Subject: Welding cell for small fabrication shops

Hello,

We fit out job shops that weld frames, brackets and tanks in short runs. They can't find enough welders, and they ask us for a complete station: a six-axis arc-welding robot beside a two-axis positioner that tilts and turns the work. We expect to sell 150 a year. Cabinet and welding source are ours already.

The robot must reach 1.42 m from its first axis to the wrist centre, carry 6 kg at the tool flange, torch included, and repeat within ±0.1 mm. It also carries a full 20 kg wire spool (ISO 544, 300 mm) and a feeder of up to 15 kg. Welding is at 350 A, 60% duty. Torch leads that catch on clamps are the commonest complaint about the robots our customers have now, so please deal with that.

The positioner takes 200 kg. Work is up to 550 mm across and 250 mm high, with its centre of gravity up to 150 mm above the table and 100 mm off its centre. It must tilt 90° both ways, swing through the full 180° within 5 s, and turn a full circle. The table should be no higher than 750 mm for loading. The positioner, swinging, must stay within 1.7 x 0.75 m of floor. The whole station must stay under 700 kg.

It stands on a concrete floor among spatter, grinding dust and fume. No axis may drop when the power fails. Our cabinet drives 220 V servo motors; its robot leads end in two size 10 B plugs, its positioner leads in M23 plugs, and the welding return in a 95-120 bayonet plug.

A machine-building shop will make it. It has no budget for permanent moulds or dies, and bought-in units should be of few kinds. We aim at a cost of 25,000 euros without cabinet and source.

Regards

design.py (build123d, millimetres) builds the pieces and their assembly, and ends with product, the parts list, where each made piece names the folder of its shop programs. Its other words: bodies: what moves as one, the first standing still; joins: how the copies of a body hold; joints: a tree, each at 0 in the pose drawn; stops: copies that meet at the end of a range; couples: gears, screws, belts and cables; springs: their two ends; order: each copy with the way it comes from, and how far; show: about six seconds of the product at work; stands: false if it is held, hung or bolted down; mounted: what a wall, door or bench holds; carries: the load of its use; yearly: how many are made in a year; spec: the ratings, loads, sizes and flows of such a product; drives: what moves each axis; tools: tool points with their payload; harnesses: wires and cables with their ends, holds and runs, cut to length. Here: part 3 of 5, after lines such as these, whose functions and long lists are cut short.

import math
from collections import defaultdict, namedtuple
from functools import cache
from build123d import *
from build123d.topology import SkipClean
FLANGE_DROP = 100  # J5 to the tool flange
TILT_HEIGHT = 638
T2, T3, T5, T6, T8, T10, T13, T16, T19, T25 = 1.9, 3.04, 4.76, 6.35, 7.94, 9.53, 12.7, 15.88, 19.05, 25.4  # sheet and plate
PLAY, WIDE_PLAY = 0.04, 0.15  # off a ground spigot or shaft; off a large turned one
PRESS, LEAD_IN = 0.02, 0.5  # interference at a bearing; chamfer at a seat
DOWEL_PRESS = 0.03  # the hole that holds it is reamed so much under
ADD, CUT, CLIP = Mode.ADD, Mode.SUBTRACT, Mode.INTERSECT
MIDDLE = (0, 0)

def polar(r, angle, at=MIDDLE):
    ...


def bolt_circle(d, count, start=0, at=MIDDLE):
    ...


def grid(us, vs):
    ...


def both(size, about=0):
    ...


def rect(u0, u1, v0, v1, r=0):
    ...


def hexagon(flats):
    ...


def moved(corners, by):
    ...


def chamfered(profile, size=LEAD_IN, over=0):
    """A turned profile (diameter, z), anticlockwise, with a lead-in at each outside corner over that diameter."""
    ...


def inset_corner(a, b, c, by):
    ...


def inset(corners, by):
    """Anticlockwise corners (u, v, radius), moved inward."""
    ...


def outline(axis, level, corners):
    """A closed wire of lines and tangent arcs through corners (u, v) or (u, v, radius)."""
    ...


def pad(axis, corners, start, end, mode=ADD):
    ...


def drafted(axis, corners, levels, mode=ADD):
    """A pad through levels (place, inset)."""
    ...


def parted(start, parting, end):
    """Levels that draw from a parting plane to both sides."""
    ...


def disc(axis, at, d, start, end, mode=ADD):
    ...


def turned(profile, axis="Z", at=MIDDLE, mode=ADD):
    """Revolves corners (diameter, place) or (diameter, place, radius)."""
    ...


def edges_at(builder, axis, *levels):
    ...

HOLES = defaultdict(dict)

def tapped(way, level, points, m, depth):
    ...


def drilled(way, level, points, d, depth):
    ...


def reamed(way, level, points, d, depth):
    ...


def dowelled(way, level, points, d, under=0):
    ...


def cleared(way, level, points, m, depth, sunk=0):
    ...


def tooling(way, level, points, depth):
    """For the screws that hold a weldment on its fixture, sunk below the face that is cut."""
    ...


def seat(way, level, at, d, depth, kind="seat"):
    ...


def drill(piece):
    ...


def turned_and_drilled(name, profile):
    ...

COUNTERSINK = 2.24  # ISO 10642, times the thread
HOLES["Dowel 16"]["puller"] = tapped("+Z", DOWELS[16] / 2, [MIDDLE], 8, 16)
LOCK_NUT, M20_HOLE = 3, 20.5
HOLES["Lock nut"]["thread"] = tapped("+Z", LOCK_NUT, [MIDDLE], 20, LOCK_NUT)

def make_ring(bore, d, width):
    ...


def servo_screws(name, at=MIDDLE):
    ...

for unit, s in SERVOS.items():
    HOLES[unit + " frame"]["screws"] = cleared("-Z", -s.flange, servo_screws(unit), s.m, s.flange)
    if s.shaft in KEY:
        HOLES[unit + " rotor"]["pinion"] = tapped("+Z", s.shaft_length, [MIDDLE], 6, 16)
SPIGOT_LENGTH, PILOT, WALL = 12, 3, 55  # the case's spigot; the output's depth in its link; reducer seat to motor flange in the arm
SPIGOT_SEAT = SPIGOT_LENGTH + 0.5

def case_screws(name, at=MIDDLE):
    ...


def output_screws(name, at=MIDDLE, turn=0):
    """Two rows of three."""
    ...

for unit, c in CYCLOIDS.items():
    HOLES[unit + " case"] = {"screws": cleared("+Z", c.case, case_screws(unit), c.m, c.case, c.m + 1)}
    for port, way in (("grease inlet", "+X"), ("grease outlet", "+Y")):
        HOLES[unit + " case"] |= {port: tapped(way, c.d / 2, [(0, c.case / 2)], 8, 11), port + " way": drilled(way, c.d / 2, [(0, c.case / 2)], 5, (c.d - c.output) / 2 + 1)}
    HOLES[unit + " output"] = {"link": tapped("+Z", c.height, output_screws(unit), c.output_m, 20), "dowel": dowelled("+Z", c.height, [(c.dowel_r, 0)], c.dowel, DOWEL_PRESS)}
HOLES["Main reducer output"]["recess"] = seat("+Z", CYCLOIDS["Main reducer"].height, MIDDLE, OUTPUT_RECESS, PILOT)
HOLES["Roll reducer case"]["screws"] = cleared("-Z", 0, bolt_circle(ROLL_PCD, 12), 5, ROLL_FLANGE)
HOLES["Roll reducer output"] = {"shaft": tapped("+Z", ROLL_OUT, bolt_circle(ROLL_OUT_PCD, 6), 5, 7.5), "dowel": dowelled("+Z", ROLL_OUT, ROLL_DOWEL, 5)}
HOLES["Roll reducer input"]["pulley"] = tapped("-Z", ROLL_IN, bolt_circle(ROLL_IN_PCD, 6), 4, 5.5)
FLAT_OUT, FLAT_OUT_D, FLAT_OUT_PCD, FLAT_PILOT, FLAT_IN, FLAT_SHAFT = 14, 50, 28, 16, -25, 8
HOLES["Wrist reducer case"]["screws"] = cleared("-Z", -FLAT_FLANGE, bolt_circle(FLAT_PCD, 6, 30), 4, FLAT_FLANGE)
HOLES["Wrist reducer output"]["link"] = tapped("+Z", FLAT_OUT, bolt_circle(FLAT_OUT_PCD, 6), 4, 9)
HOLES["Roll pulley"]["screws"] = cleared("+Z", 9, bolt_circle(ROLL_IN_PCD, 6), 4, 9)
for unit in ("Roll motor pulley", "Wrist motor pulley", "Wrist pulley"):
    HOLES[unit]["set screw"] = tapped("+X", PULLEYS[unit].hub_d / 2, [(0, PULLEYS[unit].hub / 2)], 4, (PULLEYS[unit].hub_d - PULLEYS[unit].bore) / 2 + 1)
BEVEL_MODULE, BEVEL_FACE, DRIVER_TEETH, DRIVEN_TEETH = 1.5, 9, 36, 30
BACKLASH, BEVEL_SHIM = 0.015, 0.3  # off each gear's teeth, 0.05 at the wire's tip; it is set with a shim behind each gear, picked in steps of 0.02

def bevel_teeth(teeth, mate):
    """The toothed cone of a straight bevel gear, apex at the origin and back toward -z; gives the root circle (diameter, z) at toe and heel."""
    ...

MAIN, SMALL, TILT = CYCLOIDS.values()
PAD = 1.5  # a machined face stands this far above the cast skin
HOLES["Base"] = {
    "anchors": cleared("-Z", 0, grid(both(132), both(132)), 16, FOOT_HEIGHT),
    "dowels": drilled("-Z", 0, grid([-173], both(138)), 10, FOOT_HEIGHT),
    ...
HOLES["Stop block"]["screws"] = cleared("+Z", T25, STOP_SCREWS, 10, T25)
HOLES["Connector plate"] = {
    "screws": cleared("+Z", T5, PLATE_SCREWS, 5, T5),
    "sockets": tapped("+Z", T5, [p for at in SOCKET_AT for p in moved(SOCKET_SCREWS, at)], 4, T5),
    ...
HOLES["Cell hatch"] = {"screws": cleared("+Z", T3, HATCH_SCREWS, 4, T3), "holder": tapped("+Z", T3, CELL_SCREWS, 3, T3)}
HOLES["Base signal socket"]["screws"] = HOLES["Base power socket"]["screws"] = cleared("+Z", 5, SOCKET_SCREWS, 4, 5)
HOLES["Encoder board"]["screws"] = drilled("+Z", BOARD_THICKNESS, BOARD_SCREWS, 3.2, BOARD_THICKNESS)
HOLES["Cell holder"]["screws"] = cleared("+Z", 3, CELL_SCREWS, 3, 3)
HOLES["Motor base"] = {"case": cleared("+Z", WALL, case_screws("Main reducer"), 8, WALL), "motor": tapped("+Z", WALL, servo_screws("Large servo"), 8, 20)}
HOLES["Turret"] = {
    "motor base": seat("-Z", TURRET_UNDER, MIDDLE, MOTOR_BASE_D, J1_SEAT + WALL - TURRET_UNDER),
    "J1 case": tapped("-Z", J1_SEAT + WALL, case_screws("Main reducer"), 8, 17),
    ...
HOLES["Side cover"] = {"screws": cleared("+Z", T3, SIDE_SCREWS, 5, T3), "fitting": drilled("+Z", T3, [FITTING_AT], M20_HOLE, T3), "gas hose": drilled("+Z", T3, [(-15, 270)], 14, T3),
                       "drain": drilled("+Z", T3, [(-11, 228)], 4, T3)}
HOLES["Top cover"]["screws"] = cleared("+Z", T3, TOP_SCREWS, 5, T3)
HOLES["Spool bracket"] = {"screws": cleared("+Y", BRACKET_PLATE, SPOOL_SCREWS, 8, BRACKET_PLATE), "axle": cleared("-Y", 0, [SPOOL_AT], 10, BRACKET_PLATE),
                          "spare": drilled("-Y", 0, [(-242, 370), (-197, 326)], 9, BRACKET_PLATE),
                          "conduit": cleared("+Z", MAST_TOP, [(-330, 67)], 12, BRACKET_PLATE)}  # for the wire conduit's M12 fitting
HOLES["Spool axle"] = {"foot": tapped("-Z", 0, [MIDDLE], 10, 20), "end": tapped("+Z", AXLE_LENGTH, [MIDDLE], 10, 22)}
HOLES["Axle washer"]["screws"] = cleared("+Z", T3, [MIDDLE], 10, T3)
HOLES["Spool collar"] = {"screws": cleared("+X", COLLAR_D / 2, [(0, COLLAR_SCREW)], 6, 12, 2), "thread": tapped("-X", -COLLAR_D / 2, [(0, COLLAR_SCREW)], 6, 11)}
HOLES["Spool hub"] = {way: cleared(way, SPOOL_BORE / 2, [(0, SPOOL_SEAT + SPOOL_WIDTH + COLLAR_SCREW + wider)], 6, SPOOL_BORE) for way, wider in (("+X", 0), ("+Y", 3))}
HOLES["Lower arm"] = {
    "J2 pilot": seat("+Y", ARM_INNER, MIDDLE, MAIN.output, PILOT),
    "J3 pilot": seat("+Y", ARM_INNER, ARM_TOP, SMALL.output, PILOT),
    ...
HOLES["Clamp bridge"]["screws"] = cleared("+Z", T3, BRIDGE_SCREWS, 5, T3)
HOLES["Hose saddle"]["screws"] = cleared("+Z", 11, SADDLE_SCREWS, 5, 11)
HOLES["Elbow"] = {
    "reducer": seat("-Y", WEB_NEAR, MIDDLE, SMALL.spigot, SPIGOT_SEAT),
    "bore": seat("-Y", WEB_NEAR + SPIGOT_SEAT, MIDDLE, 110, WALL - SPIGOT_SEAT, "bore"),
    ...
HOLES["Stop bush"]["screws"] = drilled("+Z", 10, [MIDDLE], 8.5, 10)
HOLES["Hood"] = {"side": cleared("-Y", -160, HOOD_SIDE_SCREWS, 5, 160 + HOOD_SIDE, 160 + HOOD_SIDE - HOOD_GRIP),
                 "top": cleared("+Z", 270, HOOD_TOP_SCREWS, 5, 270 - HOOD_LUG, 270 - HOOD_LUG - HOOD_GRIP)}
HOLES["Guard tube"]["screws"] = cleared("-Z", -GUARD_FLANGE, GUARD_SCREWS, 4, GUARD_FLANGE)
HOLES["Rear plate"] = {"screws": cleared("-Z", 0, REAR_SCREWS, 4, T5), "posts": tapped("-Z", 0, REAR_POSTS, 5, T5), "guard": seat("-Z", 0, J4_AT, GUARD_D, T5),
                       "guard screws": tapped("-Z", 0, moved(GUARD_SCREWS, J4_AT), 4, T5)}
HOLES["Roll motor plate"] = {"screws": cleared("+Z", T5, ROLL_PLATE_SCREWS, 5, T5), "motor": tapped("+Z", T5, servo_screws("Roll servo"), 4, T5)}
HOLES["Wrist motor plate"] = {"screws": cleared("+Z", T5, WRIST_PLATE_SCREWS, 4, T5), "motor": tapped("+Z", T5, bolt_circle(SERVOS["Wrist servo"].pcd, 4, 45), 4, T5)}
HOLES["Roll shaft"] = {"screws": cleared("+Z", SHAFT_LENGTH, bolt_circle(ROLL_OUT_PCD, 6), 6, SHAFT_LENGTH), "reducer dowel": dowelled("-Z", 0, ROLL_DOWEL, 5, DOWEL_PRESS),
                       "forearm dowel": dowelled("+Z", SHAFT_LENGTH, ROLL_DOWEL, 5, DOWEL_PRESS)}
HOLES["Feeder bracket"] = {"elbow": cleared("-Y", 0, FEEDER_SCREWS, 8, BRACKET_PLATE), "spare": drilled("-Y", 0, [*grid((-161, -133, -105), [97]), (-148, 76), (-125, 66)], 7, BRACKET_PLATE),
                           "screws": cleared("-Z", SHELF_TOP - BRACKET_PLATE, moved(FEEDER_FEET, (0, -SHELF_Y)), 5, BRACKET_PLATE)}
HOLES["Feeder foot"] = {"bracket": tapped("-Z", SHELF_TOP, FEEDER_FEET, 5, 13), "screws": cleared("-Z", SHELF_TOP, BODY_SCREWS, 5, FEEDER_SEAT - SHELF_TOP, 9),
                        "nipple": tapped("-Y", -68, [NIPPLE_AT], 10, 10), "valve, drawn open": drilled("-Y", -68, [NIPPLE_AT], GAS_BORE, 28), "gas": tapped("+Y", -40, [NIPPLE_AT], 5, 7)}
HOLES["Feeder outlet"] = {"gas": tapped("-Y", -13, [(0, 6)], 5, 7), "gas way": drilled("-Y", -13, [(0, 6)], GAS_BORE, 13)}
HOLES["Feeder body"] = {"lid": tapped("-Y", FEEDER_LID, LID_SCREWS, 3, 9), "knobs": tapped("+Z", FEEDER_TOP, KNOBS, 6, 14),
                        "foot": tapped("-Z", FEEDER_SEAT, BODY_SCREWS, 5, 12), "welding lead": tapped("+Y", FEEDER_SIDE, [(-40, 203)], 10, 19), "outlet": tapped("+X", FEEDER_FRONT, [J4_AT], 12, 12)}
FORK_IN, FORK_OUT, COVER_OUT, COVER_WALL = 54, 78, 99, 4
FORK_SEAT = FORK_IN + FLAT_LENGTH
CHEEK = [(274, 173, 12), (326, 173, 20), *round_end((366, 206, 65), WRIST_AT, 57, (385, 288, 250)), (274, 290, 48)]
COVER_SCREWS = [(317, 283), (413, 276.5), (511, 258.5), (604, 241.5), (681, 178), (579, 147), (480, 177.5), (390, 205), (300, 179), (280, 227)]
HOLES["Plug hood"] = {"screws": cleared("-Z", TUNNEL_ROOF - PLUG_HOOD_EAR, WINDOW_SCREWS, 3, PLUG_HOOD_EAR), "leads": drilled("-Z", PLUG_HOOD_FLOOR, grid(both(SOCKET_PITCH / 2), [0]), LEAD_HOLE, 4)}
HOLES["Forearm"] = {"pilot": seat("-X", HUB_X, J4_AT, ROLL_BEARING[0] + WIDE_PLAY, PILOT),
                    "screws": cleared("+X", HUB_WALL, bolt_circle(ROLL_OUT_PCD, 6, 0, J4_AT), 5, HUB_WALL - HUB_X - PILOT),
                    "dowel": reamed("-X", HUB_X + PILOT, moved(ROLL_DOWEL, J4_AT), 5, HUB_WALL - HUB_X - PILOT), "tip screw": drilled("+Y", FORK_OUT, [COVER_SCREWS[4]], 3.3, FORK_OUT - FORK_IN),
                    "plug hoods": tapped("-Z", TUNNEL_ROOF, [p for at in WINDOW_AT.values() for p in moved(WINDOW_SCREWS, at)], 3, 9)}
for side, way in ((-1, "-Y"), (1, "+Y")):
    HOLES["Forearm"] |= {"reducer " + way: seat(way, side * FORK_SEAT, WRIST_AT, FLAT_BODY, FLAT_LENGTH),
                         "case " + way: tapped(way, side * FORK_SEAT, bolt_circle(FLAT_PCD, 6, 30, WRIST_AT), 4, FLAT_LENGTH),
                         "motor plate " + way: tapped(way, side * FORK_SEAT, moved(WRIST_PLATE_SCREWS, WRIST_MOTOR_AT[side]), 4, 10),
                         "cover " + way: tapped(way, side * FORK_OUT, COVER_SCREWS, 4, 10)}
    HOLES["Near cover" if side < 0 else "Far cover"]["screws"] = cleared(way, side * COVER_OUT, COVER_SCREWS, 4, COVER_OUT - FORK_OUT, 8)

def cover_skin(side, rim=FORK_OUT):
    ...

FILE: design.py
def cover_room(side):
    with BuildPart() as room:
        drafted("Y", CHEEK, [(side * (FORK_OUT - 5), COVER_WALL), (side * (COVER_OUT - COVER_WALL), COVER_WALL + 1)])
        fillet(edges_at(room, "Y", side * (COVER_OUT - COVER_WALL)), 3)
        for at in COVER_SCREWS:
            turned([(0, side * 70), (12, side * 70), (14, side * COVER_OUT), (0, side * COVER_OUT)], "Y", at, CUT)
    return room.part


def make_near_cover():
    with BuildPart() as cover:
        add(cover_skin(-1))
        add(cover_room(-1), mode=CUT)
        drill("Near cover")
    return cover.part


def make_far_cover():
    with BuildPart() as cover:
        add(cover_skin(1))
        add(cover_room(1), mode=CUT)
        drill("Far cover")
    return cover.part


# ---------------------------------------------------------------- wrist: origin where J4, J5 and J6 meet, flange toward -z
WRIST_FACE = FORK_SEAT - FLAT_OUT  # both reducers' outputs
WRIST_SIDE, WRIST_FOOT, WRIST_TOP, WRIST_GRIP = WRIST_FACE + PILOT, -82, 44, 12
WRIST_PLATE = rect(-56, 56, -50, 50, 14)
TOWER = [(-36, -70), (36, -70), (31, WRIST_TOP - PAD, 10), (-31, WRIST_TOP - PAD, 10)]
SUPPORT_BEARING, FLANGE_BEARING, FLANGE_SEAL = (50, 65, 7), (40, 65, 10), (55, 68, 8)
SUPPORT_Y, CARRIER_D, CABLE_BORE = 40, 88, 24
NIP, CARRIER_GAP = 0.15, 0.5  # the seal carrier stands proud of the housing and clear of its step, so that the retainer clamps the bearing's outer ring through it
CARRIER_FOOT = WRIST_FOOT - NIP
BEARING_Z = WRIST_FOOT + PILOT
BEVEL_FOOT = BEARING_Z + 6.2
# The cable's channel is open to the back and the front, so that the cable bows freely whichever way J5 bends.
CHANNEL_Y, CHANNEL_FLOOR, GUIDE_SCREWS = 15.7, -15.2, grid([0], (-26, 22))
GUIDE_PAD, GUIDE_GAP, GUIDE_WALL, GUIDE_X, GUIDE_FLOOR, GUIDE_TOP = rect(-9, 9, -35, 27, 4), 0.2, 3, 33, -8, WRIST_TOP + 3
CHANNEL, TROUGH = [rect(-55, 55, *both(y), 9) for y in (CHANNEL_Y, CHANNEL_Y - GUIDE_GAP - GUIDE_WALL)]
TUBE_BORE, TUBE_D, TUBE_TOP, TUBE_END, TUBE_PRESS, WRIST_PLUG, WRIST_BOSS = 24.5, 28, -7, -46, 0.06, (0, -47), 49
SPINDLE_SEAL, TUBE_SEAL = (TUBE_D, 35.5, 3.2), -40  # a rotary seal's groove to ISO 7425-2
RETAINER_SCREWS, RETAINER_SINK = grid(both(45), both(39)), COUNTERSINK * 5
SPINDLE_SCREWS, FLANGE_SCREWS, FLANGE_DOWEL = bolt_circle(33, 6, 90)[1:], bolt_circle(35, 6), [polar(16.5, 90)]
HOLES["Wrist housing"] = {
    "pilot": seat("-Y", -WRIST_SIDE, MIDDLE, FLAT_OUT_D, PILOT),
    "support bearing": seat("+Y", WRIST_SIDE, MIDDLE, SUPPORT_BEARING[1] + PLAY / 2, WRIST_SIDE - SUPPORT_Y),  # the outer ring slides in
    "driver room": seat("+Y", SUPPORT_Y, MIDDLE, 60, SUPPORT_Y - 13, "room"),
    "screw room": seat("+Y", 13, MIDDLE, 38, 13 + WRIST_FACE - WRIST_GRIP, "room"),
    "screws": cleared("+Y", WRIST_GRIP - WRIST_FACE, bolt_circle(FLAT_OUT_PCD, 6), 4, WRIST_GRIP),
    "carrier": seat("-Z", WRIST_FOOT, MIDDLE, CARRIER_D, PILOT + CARRIER_GAP),
    "flange bearing": seat("-Z", BEARING_Z + CARRIER_GAP, MIDDLE, FLANGE_BEARING[1] - PRESS, FLANGE_BEARING[2] - CARRIER_GAP),
    "gear room": seat("-Z", BEARING_Z + FLANGE_BEARING[2], MIDDLE, 53, 51, "room"),
    "retainer": tapped("-Z", WRIST_FOOT, RETAINER_SCREWS, 5, 15),
    "cable way": seat("+Z", CHANNEL_FLOOR, MIDDLE, TUBE_D + 1, 5, "room"),
    "guide": tapped("+Z", WRIST_TOP, GUIDE_SCREWS, 4, 10),
    "grease": tapped("+X", WRIST_BOSS, [WRIST_PLUG], 8, 23),
    "grease outlet": tapped("-X", -WRIST_BOSS, [WRIST_PLUG], 8, 23),
}


def wrist_skin():
    with BuildPart() as tower:
        drafted("Y", TOWER, parted(-48, 0, 34))
        fillet([e for e in edges_at(tower, "Y", -48, 34) if e.center().Z > -60], 7)
    with BuildPart() as wrist:
        pad("Z", WRIST_PLATE, WRIST_FOOT, -50)
        pad("X", [(-60, WRIST_FOOT), (60, WRIST_FOOT), (60, -59), (0, -55), (-60, -59)], -60, 60, CLIP)
        fillet([e for e in wrist.edges() if min((e @ t).Z for t in (0, 1)) > -60 and abs(e.center().Y) > 1], 4)
        add(tower.part)
        turned([(0, -WRIST_SIDE), (74, -WRIST_SIDE), (77, 0), (74, WRIST_SIDE), (0, WRIST_SIDE)], "Y")
        turned([(0, -70), (94, -70), (92, -31, 5), (0, -28)])
        turned([(0, -WRIST_BOSS), (14, -WRIST_BOSS, 1.5), (17, 0), (14, WRIST_BOSS, 1.5), (0, WRIST_BOSS)], "X", WRIST_PLUG)
        pad("Z", GUIDE_PAD, 0, WRIST_TOP)
    return wrist.part


def make_wrist_housing():
    with BuildPart() as wrist:
        add(wrist_skin())
        pad("Z", CHANNEL, CHANNEL_FLOOR, WRIST_TOP, CUT)
        drill("Wrist housing")
    return wrist.part


GUIDE_UNDER, GUIDE_Y = CHANNEL_FLOOR + GUIDE_GAP, CHANNEL_Y - GUIDE_GAP
HOLES["Cable guide"] = {"screws": cleared("+Z", GUIDE_TOP, GUIDE_SCREWS, 4, GUIDE_TOP - WRIST_TOP), "tube": seat("-Z", GUIDE_UNDER, MIDDLE, TUBE_D - TUBE_PRESS, TUBE_TOP - GUIDE_UNDER)}
GUIDE, GUIDE_SHOULDER = rect(*both(GUIDE_X), *both(GUIDE_Y)), [(GUIDE_X, 20), (18, GUIDE_TOP)]
GUIDE_FRONT = [GUIDE_PAD[1], (GUIDE_PAD[1][0], -GUIDE_Y, 5), *GUIDE[1:3], (GUIDE_PAD[1][0], GUIDE_Y, 5), GUIDE_PAD[2]]
GUIDE_EARS = GUIDE_FRONT + [(-x, y, r) for x, y, r in GUIDE_FRONT[::-1]]


def make_cable_guide():  # lines the torch cable's channel; screwed down in sealant, it is the gear room's lid and carries the tube on which the inner seal runs
    with BuildPart() as guide:
        pad("Z", GUIDE, GUIDE_UNDER, WRIST_TOP)
        pad("Z", GUIDE_EARS, WRIST_TOP, GUIDE_TOP)
        pad("Z", TROUGH, GUIDE_FLOOR, GUIDE_TOP, CUT)
        for side in both(1):
            pad("Y", [(side * x, z) for x, z in (*GUIDE_SHOULDER, (GUIDE_X, GUIDE_TOP))], *both(GUIDE_Y), CUT)
        drill("Cable guide")
    return guide.part


# Hardened and ground, with a cone of 15 degrees that opens the seal
SPINDLE_TUBE = [(TUBE_BORE + 0.6, TUBE_END), (TUBE_D - 1.6, TUBE_END), (TUBE_D, TUBE_END + 3), (TUBE_D, TUBE_TOP - LEAD_IN), (TUBE_D - 0.6, TUBE_TOP), (TUBE_BORE + 1.6, TUBE_TOP),
                (TUBE_BORE, TUBE_TOP - 3), (TUBE_BORE, TUBE_END + LEAD_IN)]


def make_spindle_tube():
    return turned_and_drilled("Spindle tube", SPINDLE_TUBE)


HOLES["Driver bevel"]["screws"] = cleared("+Z", WRIST_GRIP - WRIST_FACE, bolt_circle(FLAT_OUT_PCD, 6), 4, WRIST_GRIP)
HOLES["Driver shim"]["screws"] = cleared("+Z", BEVEL_SHIM, bolt_circle(FLAT_OUT_PCD, 6), 4, BEVEL_SHIM)
HOLES["Driven bevel"] = {"spindle": tapped("-Z", BEVEL_FOOT, SPINDLE_SCREWS, 3, 8), "dowel": dowelled("-Z", BEVEL_FOOT, FLANGE_DOWEL, 4, DOWEL_PRESS)}


def make_driver_shim():
    return turned_and_drilled("Driver shim", rect(FLAT_PILOT + 0.5, FLAT_OUT_D - 1, 0, BEVEL_SHIM))


def make_driver_bevel():
    bore, back = SUPPORT_BEARING[0] + PRESS, BEVEL_SHIM - WRIST_FACE
    with BuildPart() as gear:
        toe, heel = bevel_teeth(DRIVER_TEETH, DRIVEN_TEETH)
        turned([(0, WRIST_GRIP - WRIST_FACE), (36, WRIST_GRIP - WRIST_FACE), (36, toe[1]), toe, heel, (heel[0], 3 - SUPPORT_Y), (bore + 4, 3 - SUPPORT_Y), (bore + 4, -SUPPORT_Y), (bore, -SUPPORT_Y),
                (bore, back + 0.5), (bore - 1, back), (FLAT_PILOT - PLAY, back), (FLAT_PILOT - PLAY, -WRIST_FACE - 2), (0, -WRIST_FACE - 2)])
        drill("Driver bevel")
    return gear.part


def make_driven_bevel():
    bore, top = FLANGE_BEARING[0] - PLAY, BEARING_Z + FLANGE_BEARING[2] + BEVEL_SHIM
    with BuildPart() as gear:
        toe, heel = bevel_teeth(DRIVEN_TEETH, DRIVER_TEETH)
        turned([(TUBE_D + 0.4, toe[1]), toe, heel, (heel[0], top + 3), (46, top + 3), (46, top), (bore, top), (bore, BEVEL_FOOT), (CABLE_BORE, BEVEL_FOOT),
                (CABLE_BORE, TUBE_END - 1), (TUBE_D + 0.4, TUBE_END - 1)])
        turned(rect(*SPINDLE_SEAL[:2], TUBE_SEAL, TUBE_SEAL + SPINDLE_SEAL[2]), mode=CUT)
        drill("Driven bevel")
    return gear.part


# Tool flange of a hollow welding wrist: locations of 55 and 45, six M4 and a dowel of 4.
FLANGE_RECESS = PILOT - FLANGE_DROP
TOOL_FLANGE = chamfered([(CABLE_BORE, FLANGE_RECESS), (45, FLANGE_RECESS), (45, -FLANGE_DROP), (55, -FLANGE_DROP), (55, BEARING_Z - 2), (47, BEARING_Z - 2), (47, BEARING_Z),
                         (FLANGE_BEARING[0] + PRESS, BEARING_Z), (FLANGE_BEARING[0] + PRESS, BEVEL_FOOT - 0.2), (CABLE_BORE, BEVEL_FOOT - 0.2)])
SEAL_CARRIER = chamfered([(FLANGE_SEAL[1], WRIST_FOOT - FLANGE_SEAL[2]), (81, WRIST_FOOT - FLANGE_SEAL[2]), (81, CARRIER_FOOT), (CARRIER_D - 0.1, CARRIER_FOOT), (CARRIER_D - 0.1, BEARING_Z),
                          (58, BEARING_Z), (58, WRIST_FOOT), (FLANGE_SEAL[1], WRIST_FOOT)])
HOLES["Tool flange"] = {"screws": cleared("-Z", FLANGE_RECESS, SPINDLE_SCREWS, 3, BEVEL_FOOT - FLANGE_RECESS, 4), "tool": tapped("-Z", FLANGE_RECESS, FLANGE_SCREWS, 4, 10),
                        "dowels": reamed("-Z", FLANGE_RECESS, FLANGE_DOWEL, 4, BEVEL_FOOT - FLANGE_RECESS)}
HOLES["Bearing retainer"]["screws"] = cleared("-Z", 0, RETAINER_SCREWS, 5, T5)


def make_tool_flange():
    with BuildPart() as flange:
        turned(TOOL_FLANGE)
        drill("Tool flange")
    return flange.part


def make_seal_carrier():
    with BuildPart() as carrier:
        turned(SEAL_CARRIER)
    return carrier.part


def make_bearing_retainer():
    with BuildPart() as retainer:
        pad("Z", WRIST_PLATE, 0, T5)
        disc("Z", MIDDLE, 82, 0, T5, CUT)
        drill("Bearing retainer")
        for at in RETAINER_SCREWS:
            turned([(0, 0), (RETAINER_SINK, 0), (0, RETAINER_SINK / 2)], "Z", at, CUT)
    return retainer.part


# ---------------------------------------------------------------- torch mount, and the torch (bought)
ADAPTER_END, CLAMP_TOP, CLAMP_END, CLAMP_FLATS, SHANK_D = -120, -185, -214, 56, 38
ADAPTER_WEB, CLAMP_MIDDLE = ADAPTER_END + 10, (CLAMP_TOP + CLAMP_END) / 2
TORCH_ADAPTER = chamfered([(46, ADAPTER_END), (73, ADAPTER_END), (73, -FLANGE_DROP), (45 - PLAY, -FLANGE_DROP), (45 - PLAY, FLANGE_RECESS - 0.2), (CABLE_BORE, FLANGE_RECESS - 0.2),
                           (CABLE_BORE, ADAPTER_WEB), (46, ADAPTER_WEB)])
STAY_X, STAY_WIDTH = -30, 28.58
STAY_SCREWS, STAY_DOWELS, TORCH_KEY = grid([STAY_X], both(4.5)), grid([STAY_X], both(11)), 4  # dowels and the shank's pin clock the torch
KEY_NOTCH, KEY_DEPTH = rect(*both(TORCH_KEY / 2), *both(4, SHANK_D / 2), 1.9), 7
CLAMP = [(-37, -15, 2), (-13, -28, 2), (13, -28, 2), (28, -13, 2), (28, 13, 2), (13, 28, 2), (-13, 28, 2), (-37, 15, 2)]
HOLES["Torch adapter"] = {"screws": cleared("-Z", ADAPTER_WEB, FLANGE_SCREWS, 4, FLANGE_RECESS - ADAPTER_WEB), "stay": cleared("+Z", -FLANGE_DROP, STAY_SCREWS, 4, 20, 9),
                          "dowel": dowelled("+Z", FLANGE_RECESS - 0.2, FLANGE_DOWEL, 4, DOWEL_PRESS), "stay dowels": reamed("+Z", -FLANGE_DROP, STAY_DOWELS, 3, 20)}
HOLES["Torch stay"] = {"top": tapped("+Z", ADAPTER_END, STAY_SCREWS, 4, 12), "bottom": tapped("-Z", CLAMP_TOP, STAY_SCREWS, 4, 12),
                       "top dowels": dowelled("+Z", ADAPTER_END, STAY_DOWELS, 3, DOWEL_PRESS), "bottom dowels": dowelled("-Z", CLAMP_TOP, STAY_DOWELS, 3, DOWEL_PRESS)}
HOLES["Torch clamp"] = {"bore": seat("-Z", CLAMP_END, MIDDLE, SHANK_D, CLAMP_TOP - CLAMP_END), "screws": cleared("-Z", CLAMP_END, STAY_SCREWS, 4, CLAMP_TOP - CLAMP_END, 18),
                        "side": tapped("-Y", -CLAMP_FLATS / 2, [(0, CLAMP_MIDDLE)], 10, 11), "front": tapped("+X", CLAMP_FLATS / 2, [(0, CLAMP_MIDDLE)], 10, 11),
                        "dowels": dowelled("+Z", CLAMP_TOP, STAY_DOWELS, 3)}


def make_torch_adapter():
    with BuildPart() as adapter:
        turned(TORCH_ADAPTER)
        drill("Torch adapter")
    return adapter.part


def make_torch_stay():
    with BuildPart() as stay:
        pad("Z", rect(*both(T13 / 2, STAY_X), *both(STAY_WIDTH / 2)), CLAMP_TOP, ADAPTER_END)
        drill("Torch stay")
    return stay.part


def make_torch_clamp():
    with BuildPart() as clamp:
        pad("Z", CLAMP, CLAMP_END, CLAMP_TOP)
        pad("Z", KEY_NOTCH, CLAMP_END, CLAMP_END + KEY_DEPTH, CUT)
        drill("Torch clamp")
    return clamp.part


TORCH_TOP, NECK_START, NECK_BEND, NECK_ANGLE, NECK_R, LINER_D = -126, -308, -356, 15, 80, 5
NOZZLE = Pos(0, 0, NECK_BEND) * Rot(0, NECK_ANGLE, 0)  # z = 0 where the neck's two straights meet
NECK_END, NOZZLE_START, NOZZLE_END, WIRE_TIP = -71, -83, -145, -155


# The cable ends in a swivel, which passes current, gas, wire and the shock sensor's loop into the torch: J6 turns the torch round the cable
SWIVEL_FACE = -146
SWIVEL_STEM = [(LINER_D, -200), (14, -200), (14, -192), (20, -192), (20, -186), (14, -186), (14, SWIVEL_FACE)]  # with its thrust collar


def make_torch_swivel():
    return turned_and_drilled("Torch swivel", [*[(max(d - PLAY, LINER_D), z) for d, z in SWIVEL_STEM], (16, SWIVEL_FACE), (16, TORCH_TOP), (LINER_D, TORCH_TOP)])


def make_torch_body():
    with BuildPart() as body:
        turned([*SWIVEL_STEM, (18, SWIVEL_FACE), (21, -148), (21, -177), (30, -177), (30, CLAMP_END), (44, CLAMP_END), (44, -219), (32, -219), (32, -270),
                (42, -270), (42, -283, 3), (32, -289), (38, -291), (38, -295), (28, -297), (28, NECK_START), (LINER_D, NECK_START)])
    return body.part


def make_torch_shank():  # the steel sleeve on which the set screws bear
    with BuildPart() as shank:
        turned(chamfered(rect(30, SHANK_D - PLAY, CLAMP_END, -177), over=30))
        disc("Y", (0, CLAMP_END + KEY_DEPTH / 2), TORCH_KEY - PLAY / 2, SHANK_D / 2 - 2, SHANK_D / 2 + 2)
    return shank.part


def make_torch_cable_nut():
    with BuildPart() as nut:
        turned(chamfered(rect(21, 37, -177, -162), 1))
        disc("Z", bolt_circle(39, 8), 5, -173, -162, CUT)
    return nut.part


def make_torch_collar():
    with BuildPart() as collar:
        turned(chamfered(rect(32, 42, -236, -219), 1))
        disc("Y", (-6, -228), 3.5, -22, -17.5, CUT)  # socket of its set screw
    return collar.part


def make_torch_sensor():
    with BuildPart() as sensor:
        pad("Z", hexagon(45), -270, -236)
        turned(chamfered(rect(32, 50, -270, -236), 1.5), mode=CLIP)
    return sensor.part


def make_torch_neck_nut():
    with BuildPart() as nut:
        pad("Z", rect(-20, 15, -15, 15, 7), NECK_START - 27, NECK_START)
        disc("Z", MIDDLE, 16, NECK_START - 27, NECK_START, CUT)
        disc("Y", grid([-13], both(6, NECK_START - 13.5)), 4, -15, 15, CUT)
    return nut.part


def make_torch_neck():
    with BuildPart() as neck:
        with BuildLine():
            FilletPolyline((0, 0, NECK_START), (0, 0, NECK_BEND), (NOZZLE * Pos(0, 0, NECK_END)).position, radius=NECK_R)
        with BuildSketch(Plane.XY.offset(NECK_START)):
            Circle(8)
            Circle(LINER_D / 2, mode=CUT)
        sweep()
        add(NOZZLE * Pos(0, 0, NECK_END) * make_ring(12, 21, 7))
    return neck.part


def make_torch_diffuser():
    with BuildPart() as diffuser:
        turned([(LINER_D, NECK_END), (20, NECK_END), (20, NOZZLE_START), (17, NOZZLE_START), (17, -98), (11, -100), (11, -116), (LINER_D, -116)])
        disc("Y", (0, -106), 2.5, -8, 8, CUT)  # gas ports
    return diffuser.part


def make_torch_nozzle():
    with BuildPart() as nozzle:
        turned([(17, NOZZLE_START), (21, NOZZLE_START), (21, -107), (22.5, -108), (22.5, -122), (18, NOZZLE_END), (15, NOZZLE_END), (17, -122)])
    return nozzle.part

def make_torch_tip():
    """The contact tip, with the wire's stick-out."""
    with BuildPart() as tip:
        turned([(0, -110), (LINER_D, -110), (LINER_D, -116), (8, -116), (8, -138), (4, -144), (1.2, -144), (1.2, WIRE_TIP), (0, WIRE_TIP)])
    return tip.part


# ---------------------------------------------------------------- positioner frame
FRAME_X, FRAME_Y = 262, 760  # half width, half length
RAIL_WIDTH, RAIL_HEIGHT, RAIL_WALL, RAIL_R = 50.8, 88.9, 7.94, 4
CROSS_HEIGHT, CROSS_WALL, CROSS_AT = 76.2, 3, (-498, 0, 498)
FRAME_TOP, FRAME_INSIDE = T16 + RAIL_HEIGHT, FRAME_X - RAIL_WIDTH
TAB_AT, TREAD_Y, TREAD_CELL, FOOT_SCREW_X = (-728, 0, 728), 524, 30, 240
HOLES["Side rail"]["columns"] = tapped("+Z", FRAME_TOP, [(FOOT_SCREW_X, side * y) for side in both(1) for y in (562, 617, 672, 727)], 8, RAIL_WALL)
HOLES["Anchor tab"]["anchor"] = cleared("+Z", T16, [(291, 0)], 16, T16)


def rail(axis, centre, top, height, wall, half_length):
    section = rect(*both(RAIL_WIDTH / 2, centre), top - height, top, RAIL_R)
    pad(axis, section, *both(half_length))
    pad(axis, rect(*both(RAIL_WIDTH / 2 - wall, centre), top - height + wall, top - wall, max(RAIL_R - wall, 0)), *both(half_length), CUT)


def make_side_rail():
    with BuildPart() as tube:
        rail("Y", FRAME_X - RAIL_WIDTH / 2, FRAME_TOP, RAIL_HEIGHT, RAIL_WALL, FRAME_Y)
        pad("Z", [(FRAME_X, -FRAME_Y), (FRAME_X, FRAME_Y), (FRAME_X - FRAME_Y, 0)], 0, FRAME_TOP, CLIP)
        drill("Side rail")
    return tube.part


def make_end_rail():
    with BuildPart() as tube:
        rail("X", FRAME_Y - RAIL_WIDTH / 2, FRAME_TOP, RAIL_HEIGHT, RAIL_WALL, FRAME_X)
        pad("Z", [(FRAME_X, FRAME_Y), (-FRAME_X, FRAME_Y), (0, FRAME_Y - FRAME_X)], 0, FRAME_TOP, CLIP)
    return tube.part


def make_cross_rail():
    with BuildPart() as tube:
        rail("X", 0, FRAME_TOP - T5, CROSS_HEIGHT, CROSS_WALL, FRAME_INSIDE)
    return tube.part


def make_anchor_tab():
    with BuildPart() as tab:
        pad("Z", rect(196, 315, -36, 36, 6), 0, T16)
        drill("Anchor tab")
    return tab.part


def make_tread_plate():
    with BuildPart() as plate, SkipClean():
        pad("Z", rect(*both(FRAME_INSIDE), *both(TREAD_Y)), 0, T5)
        tear = Solid.extrude(Face(outline("Z", T5 - 1, [(-13, 0), (0, -2.5), (13, 0), (0, 2.5)])), (0, 0, 2))
        tears = [Pos((i + 0.5) * TREAD_CELL, (j + 0.5) * TREAD_CELL) * Rot(0, 0, 45 + 90 * (i + j)) * tear for i, j in grid(range(-7, 7), range(-17, 17))]
        add(plate.part.fuse(*tears), clean=False, mode=Mode.REPLACE)
    return plate.part


# ---------------------------------------------------------------- columns: origin on the floor under the middle, cradle toward -y
COLUMN_AT, COLUMN_X, COLUMN_Y, COLUMN_TOP = 643.5, 187, 102.5, 806
COLUMN_FOOT, WALL_TOP = FRAME_TOP + T25, COLUMN_TOP - T13
FOOT_PLATE, FOOT_OPENING = rect(*both(FRAME_X), TREAD_Y - COLUMN_AT, FRAME_Y - COLUMN_AT, 16), rect(*both(COLUMN_X - 25), *both(COLUMN_Y - 25), 25)
FACED, SHIM = 17.5, 1.52  # plate of 19.05, faced after welding; the shims under a foot, picked from 0.3 to 3 when the two trunnions are lined up
TRUNNION_AT, TRUNNION_BORE, RING_D, RING_THICKNESS, RING_SPIGOT = (0, TILT_HEIGHT), 200, 278, 28.5, 4
RING_FACE = -COLUMN_Y - FACED - RING_THICKNESS
RING_SCREWS, PAD_D, PAD_TOOLING = bolt_circle(252, 12), RING_D - 8, bolt_circle(236, 4, 45)
ACCESS_Z, ACCESS_SCREWS = 466, grid(both(169), (489, 777))
INLET_AT, INLET_D = (0, 244), 66
PANEL_X, PANEL_Z, PANEL_SOCKETS, PANEL_POST, RETURN_POST = -80, (400, 600), grid((60, 10), [505]), (-35, 594), (-64, 412)
RETURN_AT, RETURN_HOLE, RETURN_KEY, RETURN_BUSH, RETURN_END = (-50, 505), 31, rect(0, 18, -2, 2), 8, -22  # for a 500 A bayonet socket to IEC 60974-12
HOLES["Column foot"]["screws"] = cleared("+Z", COLUMN_FOOT, [(side * x, y - COLUMN_AT) for side in both(1) for x, y in HOLES["Side rail"]["columns"].points if y > 0], 8, T25, 9)
HOLES["Column back"]["cover"] = tapped("+Y", COLUMN_Y, ACCESS_SCREWS, 5, T6)
HOLES["Column top"]["lifting eye"] = tapped("+Z", COLUMN_TOP, [MIDDLE], 10, T13)
HOLES["Column shim"]["screws"] = cleared("+Z", SHIM, [(0, y) for x, y in HOLES["Column foot"]["screws"].points if x > 0], 10, SHIM)
HOLES["Trunnion pad"] = {"bore": seat("+Z", FACED, MIDDLE, TRUNNION_BORE, FACED), "ring": tapped("+Z", FACED, RING_SCREWS, 8, FACED), "tooling": tooling("+Z", FACED, PAD_TOOLING, FACED)}
HOLES["Access cover"]["screws"] = cleared("+Y", COLUMN_Y + T2, ACCESS_SCREWS, 5, T2)
HOLES["Socket plate"] = {"sockets": drilled("+X", PANEL_X, PANEL_SOCKETS, M20_HOLE, T6), "earth": tapped("+X", PANEL_X, [(60, 550)], 6, T6), "post": tapped("+X", PANEL_X, [PANEL_POST, RETURN_POST], 5, T6)}


def make_column_foot():
    with BuildPart() as foot:
        pad("Z", FOOT_PLATE, FRAME_TOP + SHIM, COLUMN_FOOT)
        pad("Z", FOOT_OPENING, FRAME_TOP, COLUMN_FOOT, CUT)
        drill("Column foot")
    return foot.part


def make_column_shim():
    with BuildPart() as shim:
        pad("Z", rect(*both(18), *both(COLUMN_Y + 5), 4), 0, SHIM)
        drill("Column shim")
    return shim.part


def make_column_front():
    with BuildPart() as front:
        pad("Y", rect(*both(COLUMN_X), COLUMN_FOOT, WALL_TOP), -COLUMN_Y, T6 - COLUMN_Y)
        disc("Y", TRUNNION_AT, TRUNNION_BORE + 12, -COLUMN_Y, 0, CUT)
        disc("Y", moved(PAD_TOOLING, TRUNNION_AT), 9, -COLUMN_Y, 0, CUT)
    return front.part


def make_column_back():
    with BuildPart() as back:
        pad("Y", rect(*both(COLUMN_X), COLUMN_FOOT, WALL_TOP), COLUMN_Y - T6, COLUMN_Y)
        pad("Y", rect(*both(COLUMN_X - 35), ACCESS_Z + 12, COLUMN_TOP - 35, 20), 0, COLUMN_Y, CUT)
        disc("Y", INLET_AT, INLET_D, 0, COLUMN_Y, CUT)
        drill("Column back")
    return back.part


def make_column_side():
    with BuildPart() as side:
        pad("X", rect(*both(COLUMN_Y - T6), COLUMN_FOOT, WALL_TOP), COLUMN_X - T6, COLUMN_X)
    return side.part


def make_column_top():
    with BuildPart() as top:
        pad("Z", rect(*both(COLUMN_X), *both(COLUMN_Y)), WALL_TOP, COLUMN_TOP)
        drill("Column top")
    return top.part


def make_column_gusset():
    with BuildPart() as gusset:
        pad("Y", moved([(0, 0), (70, 0), (70, 8), (6, 224), (0, 224)], (COLUMN_X, COLUMN_FOOT)), *both(T10 / 2))
    return gusset.part


def make_trunnion_pad():
    with BuildPart() as ring:
        disc("Z", MIDDLE, PAD_D, 0, FACED)
        drill("Trunnion pad")
    return ring.part


def make_access_cover():
    with BuildPart() as cover:
        pad("Y", rect(*both(COLUMN_X - 1), ACCESS_Z, COLUMN_TOP - 1, 4), COLUMN_Y, COLUMN_Y + T2)
        drill("Access cover")
    return cover.part


def make_socket_plate():  # stands across the column, so that plugs and their cables have its width
    with BuildPart() as plate:
        pad("X", rect(*both(COLUMN_Y - T6), *PANEL_Z), PANEL_X - T6, PANEL_X)
        disc("X", RETURN_AT, RETURN_HOLE, PANEL_X - T6, PANEL_X, CUT)
        pad("X", moved(RETURN_KEY, RETURN_AT), PANEL_X - T6, PANEL_X, CUT)
        drill("Socket plate")
    return plate.part


SOCKET_STUD = 10


def make_panel_socket():
    with BuildPart() as socket:
        turned([(0, -SOCKET_STUD), (20, -SOCKET_STUD), (20, 0), (23, 0), (23, 26), (19, 26), (19, 12), (0, 12)])
        pad("Z", hexagon(26), 0, 6)
    return socket.part


HOLES["Return socket"]["lug"] = tapped("-Z", RETURN_END, [MIDDLE], 8, 18)


def make_return_socket():
    return turned_and_drilled("Return socket", [(0, RETURN_END), (20, RETURN_END), (20, 4), (24, 4), (24, 28), (13, 28), (13, 2), (0, 2)])


def make_return_socket_shell():
    with BuildPart() as shell:
        turned([(0, -6), (RETURN_HOLE - 0.3, -6), (RETURN_HOLE - 0.3, 0), (44, 0), (44, 6, 1), (36, 6), (35, 34, 2), (0, 34)])
        pad("Z", inset(RETURN_KEY, 0.15), -6, 0)
        disc("Z", MIDDLE, 20.2, -6, 4, CUT)
        disc("Z", MIDDLE, 24, 4, 34, CUT)
    return shell.part


def make_inlet_grommet():
    with BuildPart() as grommet:
        turned([(0, -4), (INLET_D - 8, -4), (INLET_D - 8, -T6 - 3), (INLET_D - 2, -T6 - 3), (INLET_D + 1.5, -T6), (INLET_D, -T6), (INLET_D, 0), (INLET_D + 7, 0), (INLET_D + 5, 1.5),
                (INLET_D - 8, 1.5), (INLET_D - 8, -2), (0, -2)])
    return grommet.part


# Trunnions: z = 0 is the ring's face, +z points to the cradle.
ARM_FACE, FLANGE_THICKNESS, TRUNNION_WAY, FLANGE_D = 402, 25, 44, 234
FLANGE_BACK = ARM_FACE + FLANGE_THICKNESS
CRADLE_Y = COLUMN_AT + RING_FACE - TILT.height - FLANGE_BACK
CRADLE = Pos(0, CRADLE_Y, TILT_HEIGHT)
IDLER_HEIGHT, IDLER_BEARING, IDLER_SEAT, IDLER_FLANGE = TILT.height + 2 * CRADLE_Y, (60, 110, 28), 17, 20
IDLER_FLOOR = IDLER_SEAT - 3  # the outer ring floats 3 each way, for the weldments' lengths
IDLER_SHOULDER = IDLER_SEAT + IDLER_BEARING[2]
RING_BACK = -RING_THICKNESS - RING_SPIGOT
TRUNNION_RING = chamfered([(110, RING_BACK), (TRUNNION_BORE - WIDE_PLAY, RING_BACK), (TRUNNION_BORE - WIDE_PLAY, -RING_THICKNESS), (RING_D, -RING_THICKNESS), (RING_D, 0), (TILT.spigot, 0),
                           (TILT.spigot, -SPIGOT_SEAT), (110, -SPIGOT_SEAT)], 1)
TRUNNION_FLANGE = chamfered([(TRUNNION_WAY, 0), (TILT.output, 0), (TILT.output, -PILOT), (FLANGE_D, -PILOT), (FLANGE_D, FLANGE_THICKNESS), (TRUNNION_WAY, FLANGE_THICKNESS)], 1)
IDLER_HOUSING = chamfered([(98, -SPIGOT_LENGTH), (TILT.spigot - WIDE_PLAY, -SPIGOT_LENGTH), (TILT.spigot - WIDE_PLAY, 0), (TILT.d, 0), (TILT.d, TILT.case),
                           (IDLER_BEARING[1] + PLAY, TILT.case), (IDLER_BEARING[1] + PLAY, IDLER_FLOOR), (98, IDLER_FLOOR)], 1)
IDLER_SHAFT = chamfered([(TRUNNION_WAY, IDLER_SEAT - 4), (IDLER_BEARING[0] + PRESS, IDLER_SEAT - 4), (IDLER_BEARING[0] + PRESS, IDLER_SHOULDER), (72, IDLER_SHOULDER), (72, IDLER_HEIGHT - IDLER_FLANGE),
                         (TILT.output - PLAY, IDLER_HEIGHT - IDLER_FLANGE), (TILT.output - PLAY, IDLER_HEIGHT), (TRUNNION_WAY, IDLER_HEIGHT)], 1)
TRUNNION_SCREWS = bolt_circle(68, 10)
# A sleeve centres each arm of the cradle on its flange, and its collar spreads the ten screws' load on the mild steel, at 180 MPa. A dowel clocks the arm,
# and could carry the peak torque alone: 31 kN, 155 MPa in shear. Bell-mouthed bushes lead the cables into the near sleeve and out of the idler shaft
SLEEVE_BORE, SLEEVE_REACH, SLEEVE_COLLAR_D, SLEEVE_COLLAR, CRADLE_DOWEL, CRADLE_DOWEL_R = TRUNNION_WAY - 5, 35, 87, 8, 16, 80
TRUNNION_SLEEVE = chamfered([(SLEEVE_BORE, -SLEEVE_REACH), (TRUNNION_WAY - PLAY, -SLEEVE_REACH), (TRUNNION_WAY - PLAY, 0), (SLEEVE_COLLAR_D, 0), (SLEEVE_COLLAR_D, SLEEVE_COLLAR), (SLEEVE_BORE + 6, SLEEVE_COLLAR),
                             (SLEEVE_BORE, SLEEVE_COLLAR - 5)])
HOLES["Trunnion sleeve"]["screws"] = drilled("+Z", SLEEVE_COLLAR, TRUNNION_SCREWS, 13, SLEEVE_COLLAR)
# A buffered post on the near flange meets one of two on the idler housing 3 degrees past the tilt's range
TILT_RANGE, STOP_PCD, STOP_POST_D, STOP_POST_HEIGHT, BUFFER_D, STOP_BEARING = 90, 204, 28, 24, 34, 240
STOP_SWING = TILT_RANGE + 3 + 2 * math.degrees(math.asin(BUFFER_D / STOP_PCD))
STOP_POST = chamfered([(13, 0), (STOP_POST_D, 0), (STOP_POST_D, STOP_POST_HEIGHT), (20, STOP_POST_HEIGHT), (20, 12), (13, 12)])
HOLES["Trunnion ring"] = {"screws": cleared("+Z", 0, RING_SCREWS, 8, RING_THICKNESS, 10), "case": tapped("+Z", 0, case_screws("Tilt reducer"), 10, 20),
                          "motor": tapped("+Z", -SPIGOT_SEAT, servo_screws("Large servo"), 8, -SPIGOT_SEAT - RING_BACK)}
HOLES["Trunnion flange"] = {"screws": cleared("+Z", FLANGE_THICKNESS, output_screws("Tilt reducer"), 12, FLANGE_THICKNESS, 13),
                            "cradle": tapped("+Z", FLANGE_THICKNESS, [p[::-1] for p in TRUNNION_SCREWS] + bolt_circle(STOP_PCD, 12), 12, FLANGE_THICKNESS + PILOT),
                            "dowel": reamed("+Z", FLANGE_THICKNESS, [(TILT.dowel_r, 0)], TILT.dowel, FLANGE_THICKNESS),
                            "cradle dowel": dowelled("+Z", FLANGE_THICKNESS, [(CRADLE_DOWEL_R, 0)], CRADLE_DOWEL, DOWEL_PRESS)}
HOLES["Idler housing"] = {"screws": cleared("+Z", TILT.case, case_screws("Tilt reducer"), 10, TILT.case, 11),
                          "stops": tapped("+Z", TILT.case, [polar(STOP_PCD / 2, bearing) for bearing in both(STOP_SWING, STOP_BEARING)], 12, 25)}
HOLES["Idler shaft"]["flange"] = tapped("+Z", IDLER_HEIGHT, output_screws("Tilt reducer"), 12, IDLER_FLANGE)


def make_trunnion_ring():
    return turned_and_drilled("Trunnion ring", TRUNNION_RING)


def make_trunnion_flange():
    return turned_and_drilled("Trunnion flange", TRUNNION_FLANGE)


def make_idler_housing():
    return turned_and_drilled("Idler housing", IDLER_HOUSING)


def make_idler_shaft():
    return turned_and_drilled("Idler shaft", IDLER_SHAFT)


def make_trunnion_sleeve():
    return turned_and_drilled("Trunnion sleeve", TRUNNION_SLEEVE)


def make_sleeve_bush():
    bore, lip = SLEEVE_BORE - 4, SLEEVE_COLLAR + 4
    return turned_and_drilled("Sleeve bush", [(bore, -SLEEVE_REACH, 1), (SLEEVE_BORE - 0.2, -SLEEVE_REACH, 0.5), (SLEEVE_BORE - 0.2, SLEEVE_COLLAR), (48, SLEEVE_COLLAR), (48, lip, 1), (bore, lip, 5)])


def make_cable_bush():
    with BuildPart() as bush:
        turned([(SLEEVE_BORE, -8, 7), (56, -8, 1), (56, 0), (TRUNNION_WAY - 0.2, 0), (TRUNNION_WAY - 0.2, 60), (SLEEVE_BORE, 60, 1.5)])
    return bush.part


def make_stop_post():
    return turned_and_drilled("Stop post", STOP_POST)


# ---------------------------------------------------------------- cradle: origin where the tilt and table axes cross
BOX_X, BOX_Y, BOX_BOTTOM, DRIVE_SEAT = 122, 158, -287, -61
GROUND = 25  # plate of 25.4, ground on both sides
BOX_TOP = DRIVE_SEAT - GROUND
END_FACE, ARM_OUT = BOX_Y + PAD, ARM_FACE - PAD  # the plates that are faced after welding stand proud of their walls
ARM_X, ARM_IN, ARM_CAP, ARM_START, BEAM_TOP, BEAM_BOTTOM, BACK_START, CRANK_R = 75, 324, 57, END_FACE + FACED, -161, -243, -125, 8
BEAM_AT = (0, (BEAM_TOP + BEAM_BOTTOM) / 2)
INNER_CRANK = [(ARM_IN, ARM_CAP - T6), (ARM_IN, -98, CRANK_R), (252, BEAM_TOP, CRANK_R), (ARM_START, BEAM_TOP)]
OUTER_CRANK = [(ARM_START, BEAM_BOTTOM), (305, BEAM_BOTTOM, CRANK_R + T6), (ARM_OUT, -168, CRANK_R + T6), (ARM_OUT, BACK_START)]
END_PLATE = rect(-119, 119, -275, -123, 6)
END_SCREWS = [*grid(both(100), (-259, -199, -139)), (0, -139), (0, -259)]
END_DOWELS = grid(both(60), [-259])
HAND_HOLE, HAND_SCREWS = 88, bolt_circle(99, 3, 30)
TRAY_X, TRAY_Y, TRAY_Z, TRAY_R = 149, 132, (BOX_BOTTOM, BOX_TOP - 5), 2
TRAY_SCREWS = grid(both(150), (-247, -127))
DRIVE_PLATE_SCREWS = grid((-100, 0, 100), both(BOX_Y - T16 / 2 - 1))
CONTACT_AT, CONTACT_SEAT, CONTACT_TIE = (86, 108), 26, (100, 0)  # the welding return
HOLES["Arm end plate"] = {"screws": cleared("+Y", ARM_START, END_SCREWS, 10, FACED), "dowels": dowelled("-Y", END_FACE, END_DOWELS, 10),
                          "tooling": tooling("-Y", END_FACE, grid(both(100), (-229, -169)), FACED)}
HOLES["Arm back plate"] = {"screws": cleared("-Y", ARM_FACE - FACED, TRUNNION_SCREWS, 12, FACED), "way": seat("+Y", ARM_FACE, MIDDLE, TRUNNION_WAY, FACED),
                           "dowel": seat("+Y", ARM_FACE, (0, -CRADLE_DOWEL_R), CRADLE_DOWEL + PLAY / 2, FACED), "tooling": tooling("+Y", ARM_FACE, TRUNNION_SCREWS[::2], FACED)}
HOLES["Arm inner wall"] = {"lid": tapped("-Y", ARM_IN, HAND_SCREWS, 4, T6), "dowel way": cleared("-Y", ARM_IN, [(0, -CRADLE_DOWEL_R)], CRADLE_DOWEL, T6)}
HOLES["Hand hole lid"]["screws"] = cleared("+Z", T2, HAND_SCREWS, 4, T2)
HOLES["Box end"] = {"arm": tapped("+Y", END_FACE, END_SCREWS, 10, FACED), "post": tapped("+Y", END_FACE, grid(both(34), [BEAM_AT[1]]), 5, FACED), "dowels": dowelled("+Y", END_FACE, END_DOWELS, 10, DOWEL_PRESS),
                    "plate": tapped("+Z", BOX_TOP, [p for p in DRIVE_PLATE_SCREWS if p[1] > 0], 8, 18), "tooling": tooling("+Y", END_FACE, grid(both(78), both(36, BEAM_AT[1])), FACED)}
HOLES["Box side"]["tray"] = tapped("+X", BOX_X, TRAY_SCREWS, 4, T6)
HOLES["Box cover"]["screws"] = cleared("+X", BOX_X + T2, TRAY_SCREWS, 4, T2)
HOLES["Drive plate"] = {"reducer": seat("+Z", DRIVE_SEAT, MIDDLE, MAIN.spigot, SPIGOT_SEAT), "bore": seat("+Z", DRIVE_SEAT - SPIGOT_SEAT, MIDDLE, 110, GROUND - SPIGOT_SEAT, "bore"),
                        "contact": seat("+Z", DRIVE_SEAT, CONTACT_AT, CONTACT_SEAT, GROUND), "screws": cleared("+Z", DRIVE_SEAT, DRIVE_PLATE_SCREWS, 8, GROUND, 9),
                        "case": tapped("+Z", DRIVE_SEAT, case_screws("Main reducer"), 8, GROUND), "motor": tapped("+Z", DRIVE_SEAT - SPIGOT_SEAT, servo_screws("Large servo"), 8, GROUND - SPIGOT_SEAT),
                        "post": tapped("-Z", BOX_TOP, [CONTACT_TIE], 5, 11)}


def folded(path, thickness):
    """The section of a sheet that lies to the left of a path (u, v, radius)."""
    ends = [Vector(*a[:2]) + (Vector(*b[:2]) - Vector(*a[:2])).normalized().rotate(Axis.Z, turn) * thickness for a, b, turn in ((path[0], path[1], 90), (path[-1], path[-2], -90))]
    return [*path, (ends[1].X, ends[1].Y), *[inset_corner(*path[k - 1:k + 2], thickness) for k in range(len(path) - 2, 0, -1)], (ends[0].X, ends[0].Y)]


def make_arm_side():
    with BuildPart() as side:
        pad("X", [*OUTER_CRANK[:-1], (ARM_OUT, ARM_CAP - T6), *INNER_CRANK], ARM_X - T6, ARM_X)
    return side.part


def make_arm_inner_wall():
    with BuildPart() as wall:
        pad("X", folded(INNER_CRANK, T6), *both(ARM_X - T6))
        disc("Y", MIDDLE, HAND_HOLE, ARM_IN, ARM_IN + T6, CUT)
        drill("Arm inner wall")
    return wall.part


def make_arm_outer_wall():
    with BuildPart() as wall:
        pad("X", folded(OUTER_CRANK, T6), *both(ARM_X - T6))
    return wall.part


def make_arm_back_plate():
    with BuildPart() as plate:
        pad("Y", rect(*both(ARM_X - T6), BACK_START, ARM_CAP - T6), ARM_FACE - FACED, ARM_FACE)
        drill("Arm back plate")
    return plate.part


def make_arm_cap():
    with BuildPart() as cap:
        pad("Z", rect(*both(ARM_X), ARM_IN, ARM_OUT), ARM_CAP - T6, ARM_CAP)
    return cap.part


def make_arm_end_plate():
    with BuildPart() as plate:
        pad("Y", END_PLATE, END_FACE, ARM_START)
        disc("Y", BEAM_AT, 56, END_FACE, ARM_START, CUT)
        drill("Arm end plate")
    return plate.part


def make_arm_gusset():
    with BuildPart() as gusset:
        pad("X", moved([(0, 0), (36, 0), (36, 3), (3, 34), (0, 34)], (ARM_START, BEAM_TOP)), *both(T10 / 2))
    return gusset.part


def make_hand_hole_lid():
    with BuildPart() as lid:
        disc("Z", MIDDLE, 110, 0, T2)
        pad("Z", rect(-13, 13, -CRADLE_DOWEL_R - 13, 0, 8), 0, T2)  # over the dowel's way
        drill("Hand hole lid")
    return lid.part


def make_box_end():
    with BuildPart() as end:
        pad("Y", rect(*both(BOX_X - T6), BOX_BOTTOM + T6, BOX_TOP), END_FACE - FACED, END_FACE)
        disc("Y", BEAM_AT, 52, END_FACE - FACED, END_FACE, CUT)
        drill("Box end")
    return end.part


def make_box_side():
    with BuildPart() as side:
        pad("X", rect(*both(BOX_Y), BOX_BOTTOM + T6, BOX_TOP), BOX_X - T6, BOX_X)
        pad("X", rect(*both(TRAY_Y - 10), BOX_BOTTOM + 28, BOX_TOP - 25, 20), 0, BOX_X, CUT)
        drill("Box side")
    return side.part


def make_box_floor():
    with BuildPart() as floor:
        pad("Z", rect(*both(BOX_X), *both(BOX_Y)), BOX_BOTTOM, BOX_BOTTOM + T6)
    return floor.part


TRAY = [(BOX_X, BOX_Y), (BOX_X, TRAY_Y - T2, TRAY_R + T2), (TRAY_X - T2, TRAY_Y - T2, TRAY_R), (TRAY_X - T2, T2 - TRAY_Y, TRAY_R), (BOX_X, T2 - TRAY_Y, TRAY_R + T2), (BOX_X, -BOX_Y)]
TRAY_LIPS = [(BOX_X + 0.5, TRAY_Z[1] - T2), (TRAY_X - T2, TRAY_Z[1] - T2, TRAY_R), (TRAY_X - T2, TRAY_Z[0] + T2, TRAY_R), (BOX_X + 0.5, TRAY_Z[0] + T2)]
LIP_Y = TRAY_Y - T2 - TRAY_R - 0.5


def make_box_cover():
    with BuildPart() as cover:
        pad("Z", folded(TRAY, T2), TRAY_Z[0] + T2 + TRAY_R + 1, TRAY_Z[1] - T2 - TRAY_R - 1)
        pad("Y", folded(TRAY_LIPS, T2), *both(LIP_Y))
        drill("Box cover")
    return cover.part


DRIVE_PLATE = rect(*both(BOX_X), *both(BOX_Y), 3)


def make_drive_plate():
    with BuildPart() as plate:
        pad("Z", DRIVE_PLATE, BOX_TOP, DRIVE_SEAT)
        drill("Drive plate")
    return plate.part


# ---------------------------------------------------------------- table
TABLE_D, TABLE_TOP, TABLE_BORE = 526, 36, 106
TABLE_UNDER, HUB_FACE, HUB_D, INSULATION = TABLE_TOP - GROUND, DRIVE_SEAT + MAIN.height, 170, 5
HUB_TOP, HUB_BORE = TABLE_UNDER - INSULATION, 54
# The hub's flange is clamped between two insulators, by the table above and a steel ring below; the screws bear on steel only, and pass the flange in sleeves.
# At 9 N m on their conical washers they give 90 kN: 7 and 10 MPa on the insulators, and a seat that stays shut to 2650 N m. The upper insulator alone centres the table.
# Friction carries the rated torque; six insulating pins, with play in the table, take a crash at 22 MPa
TABLE_SCREWS, TABLE_SUNK, SLEEVE_D = bolt_circle(140, 12), (15, 9), 9
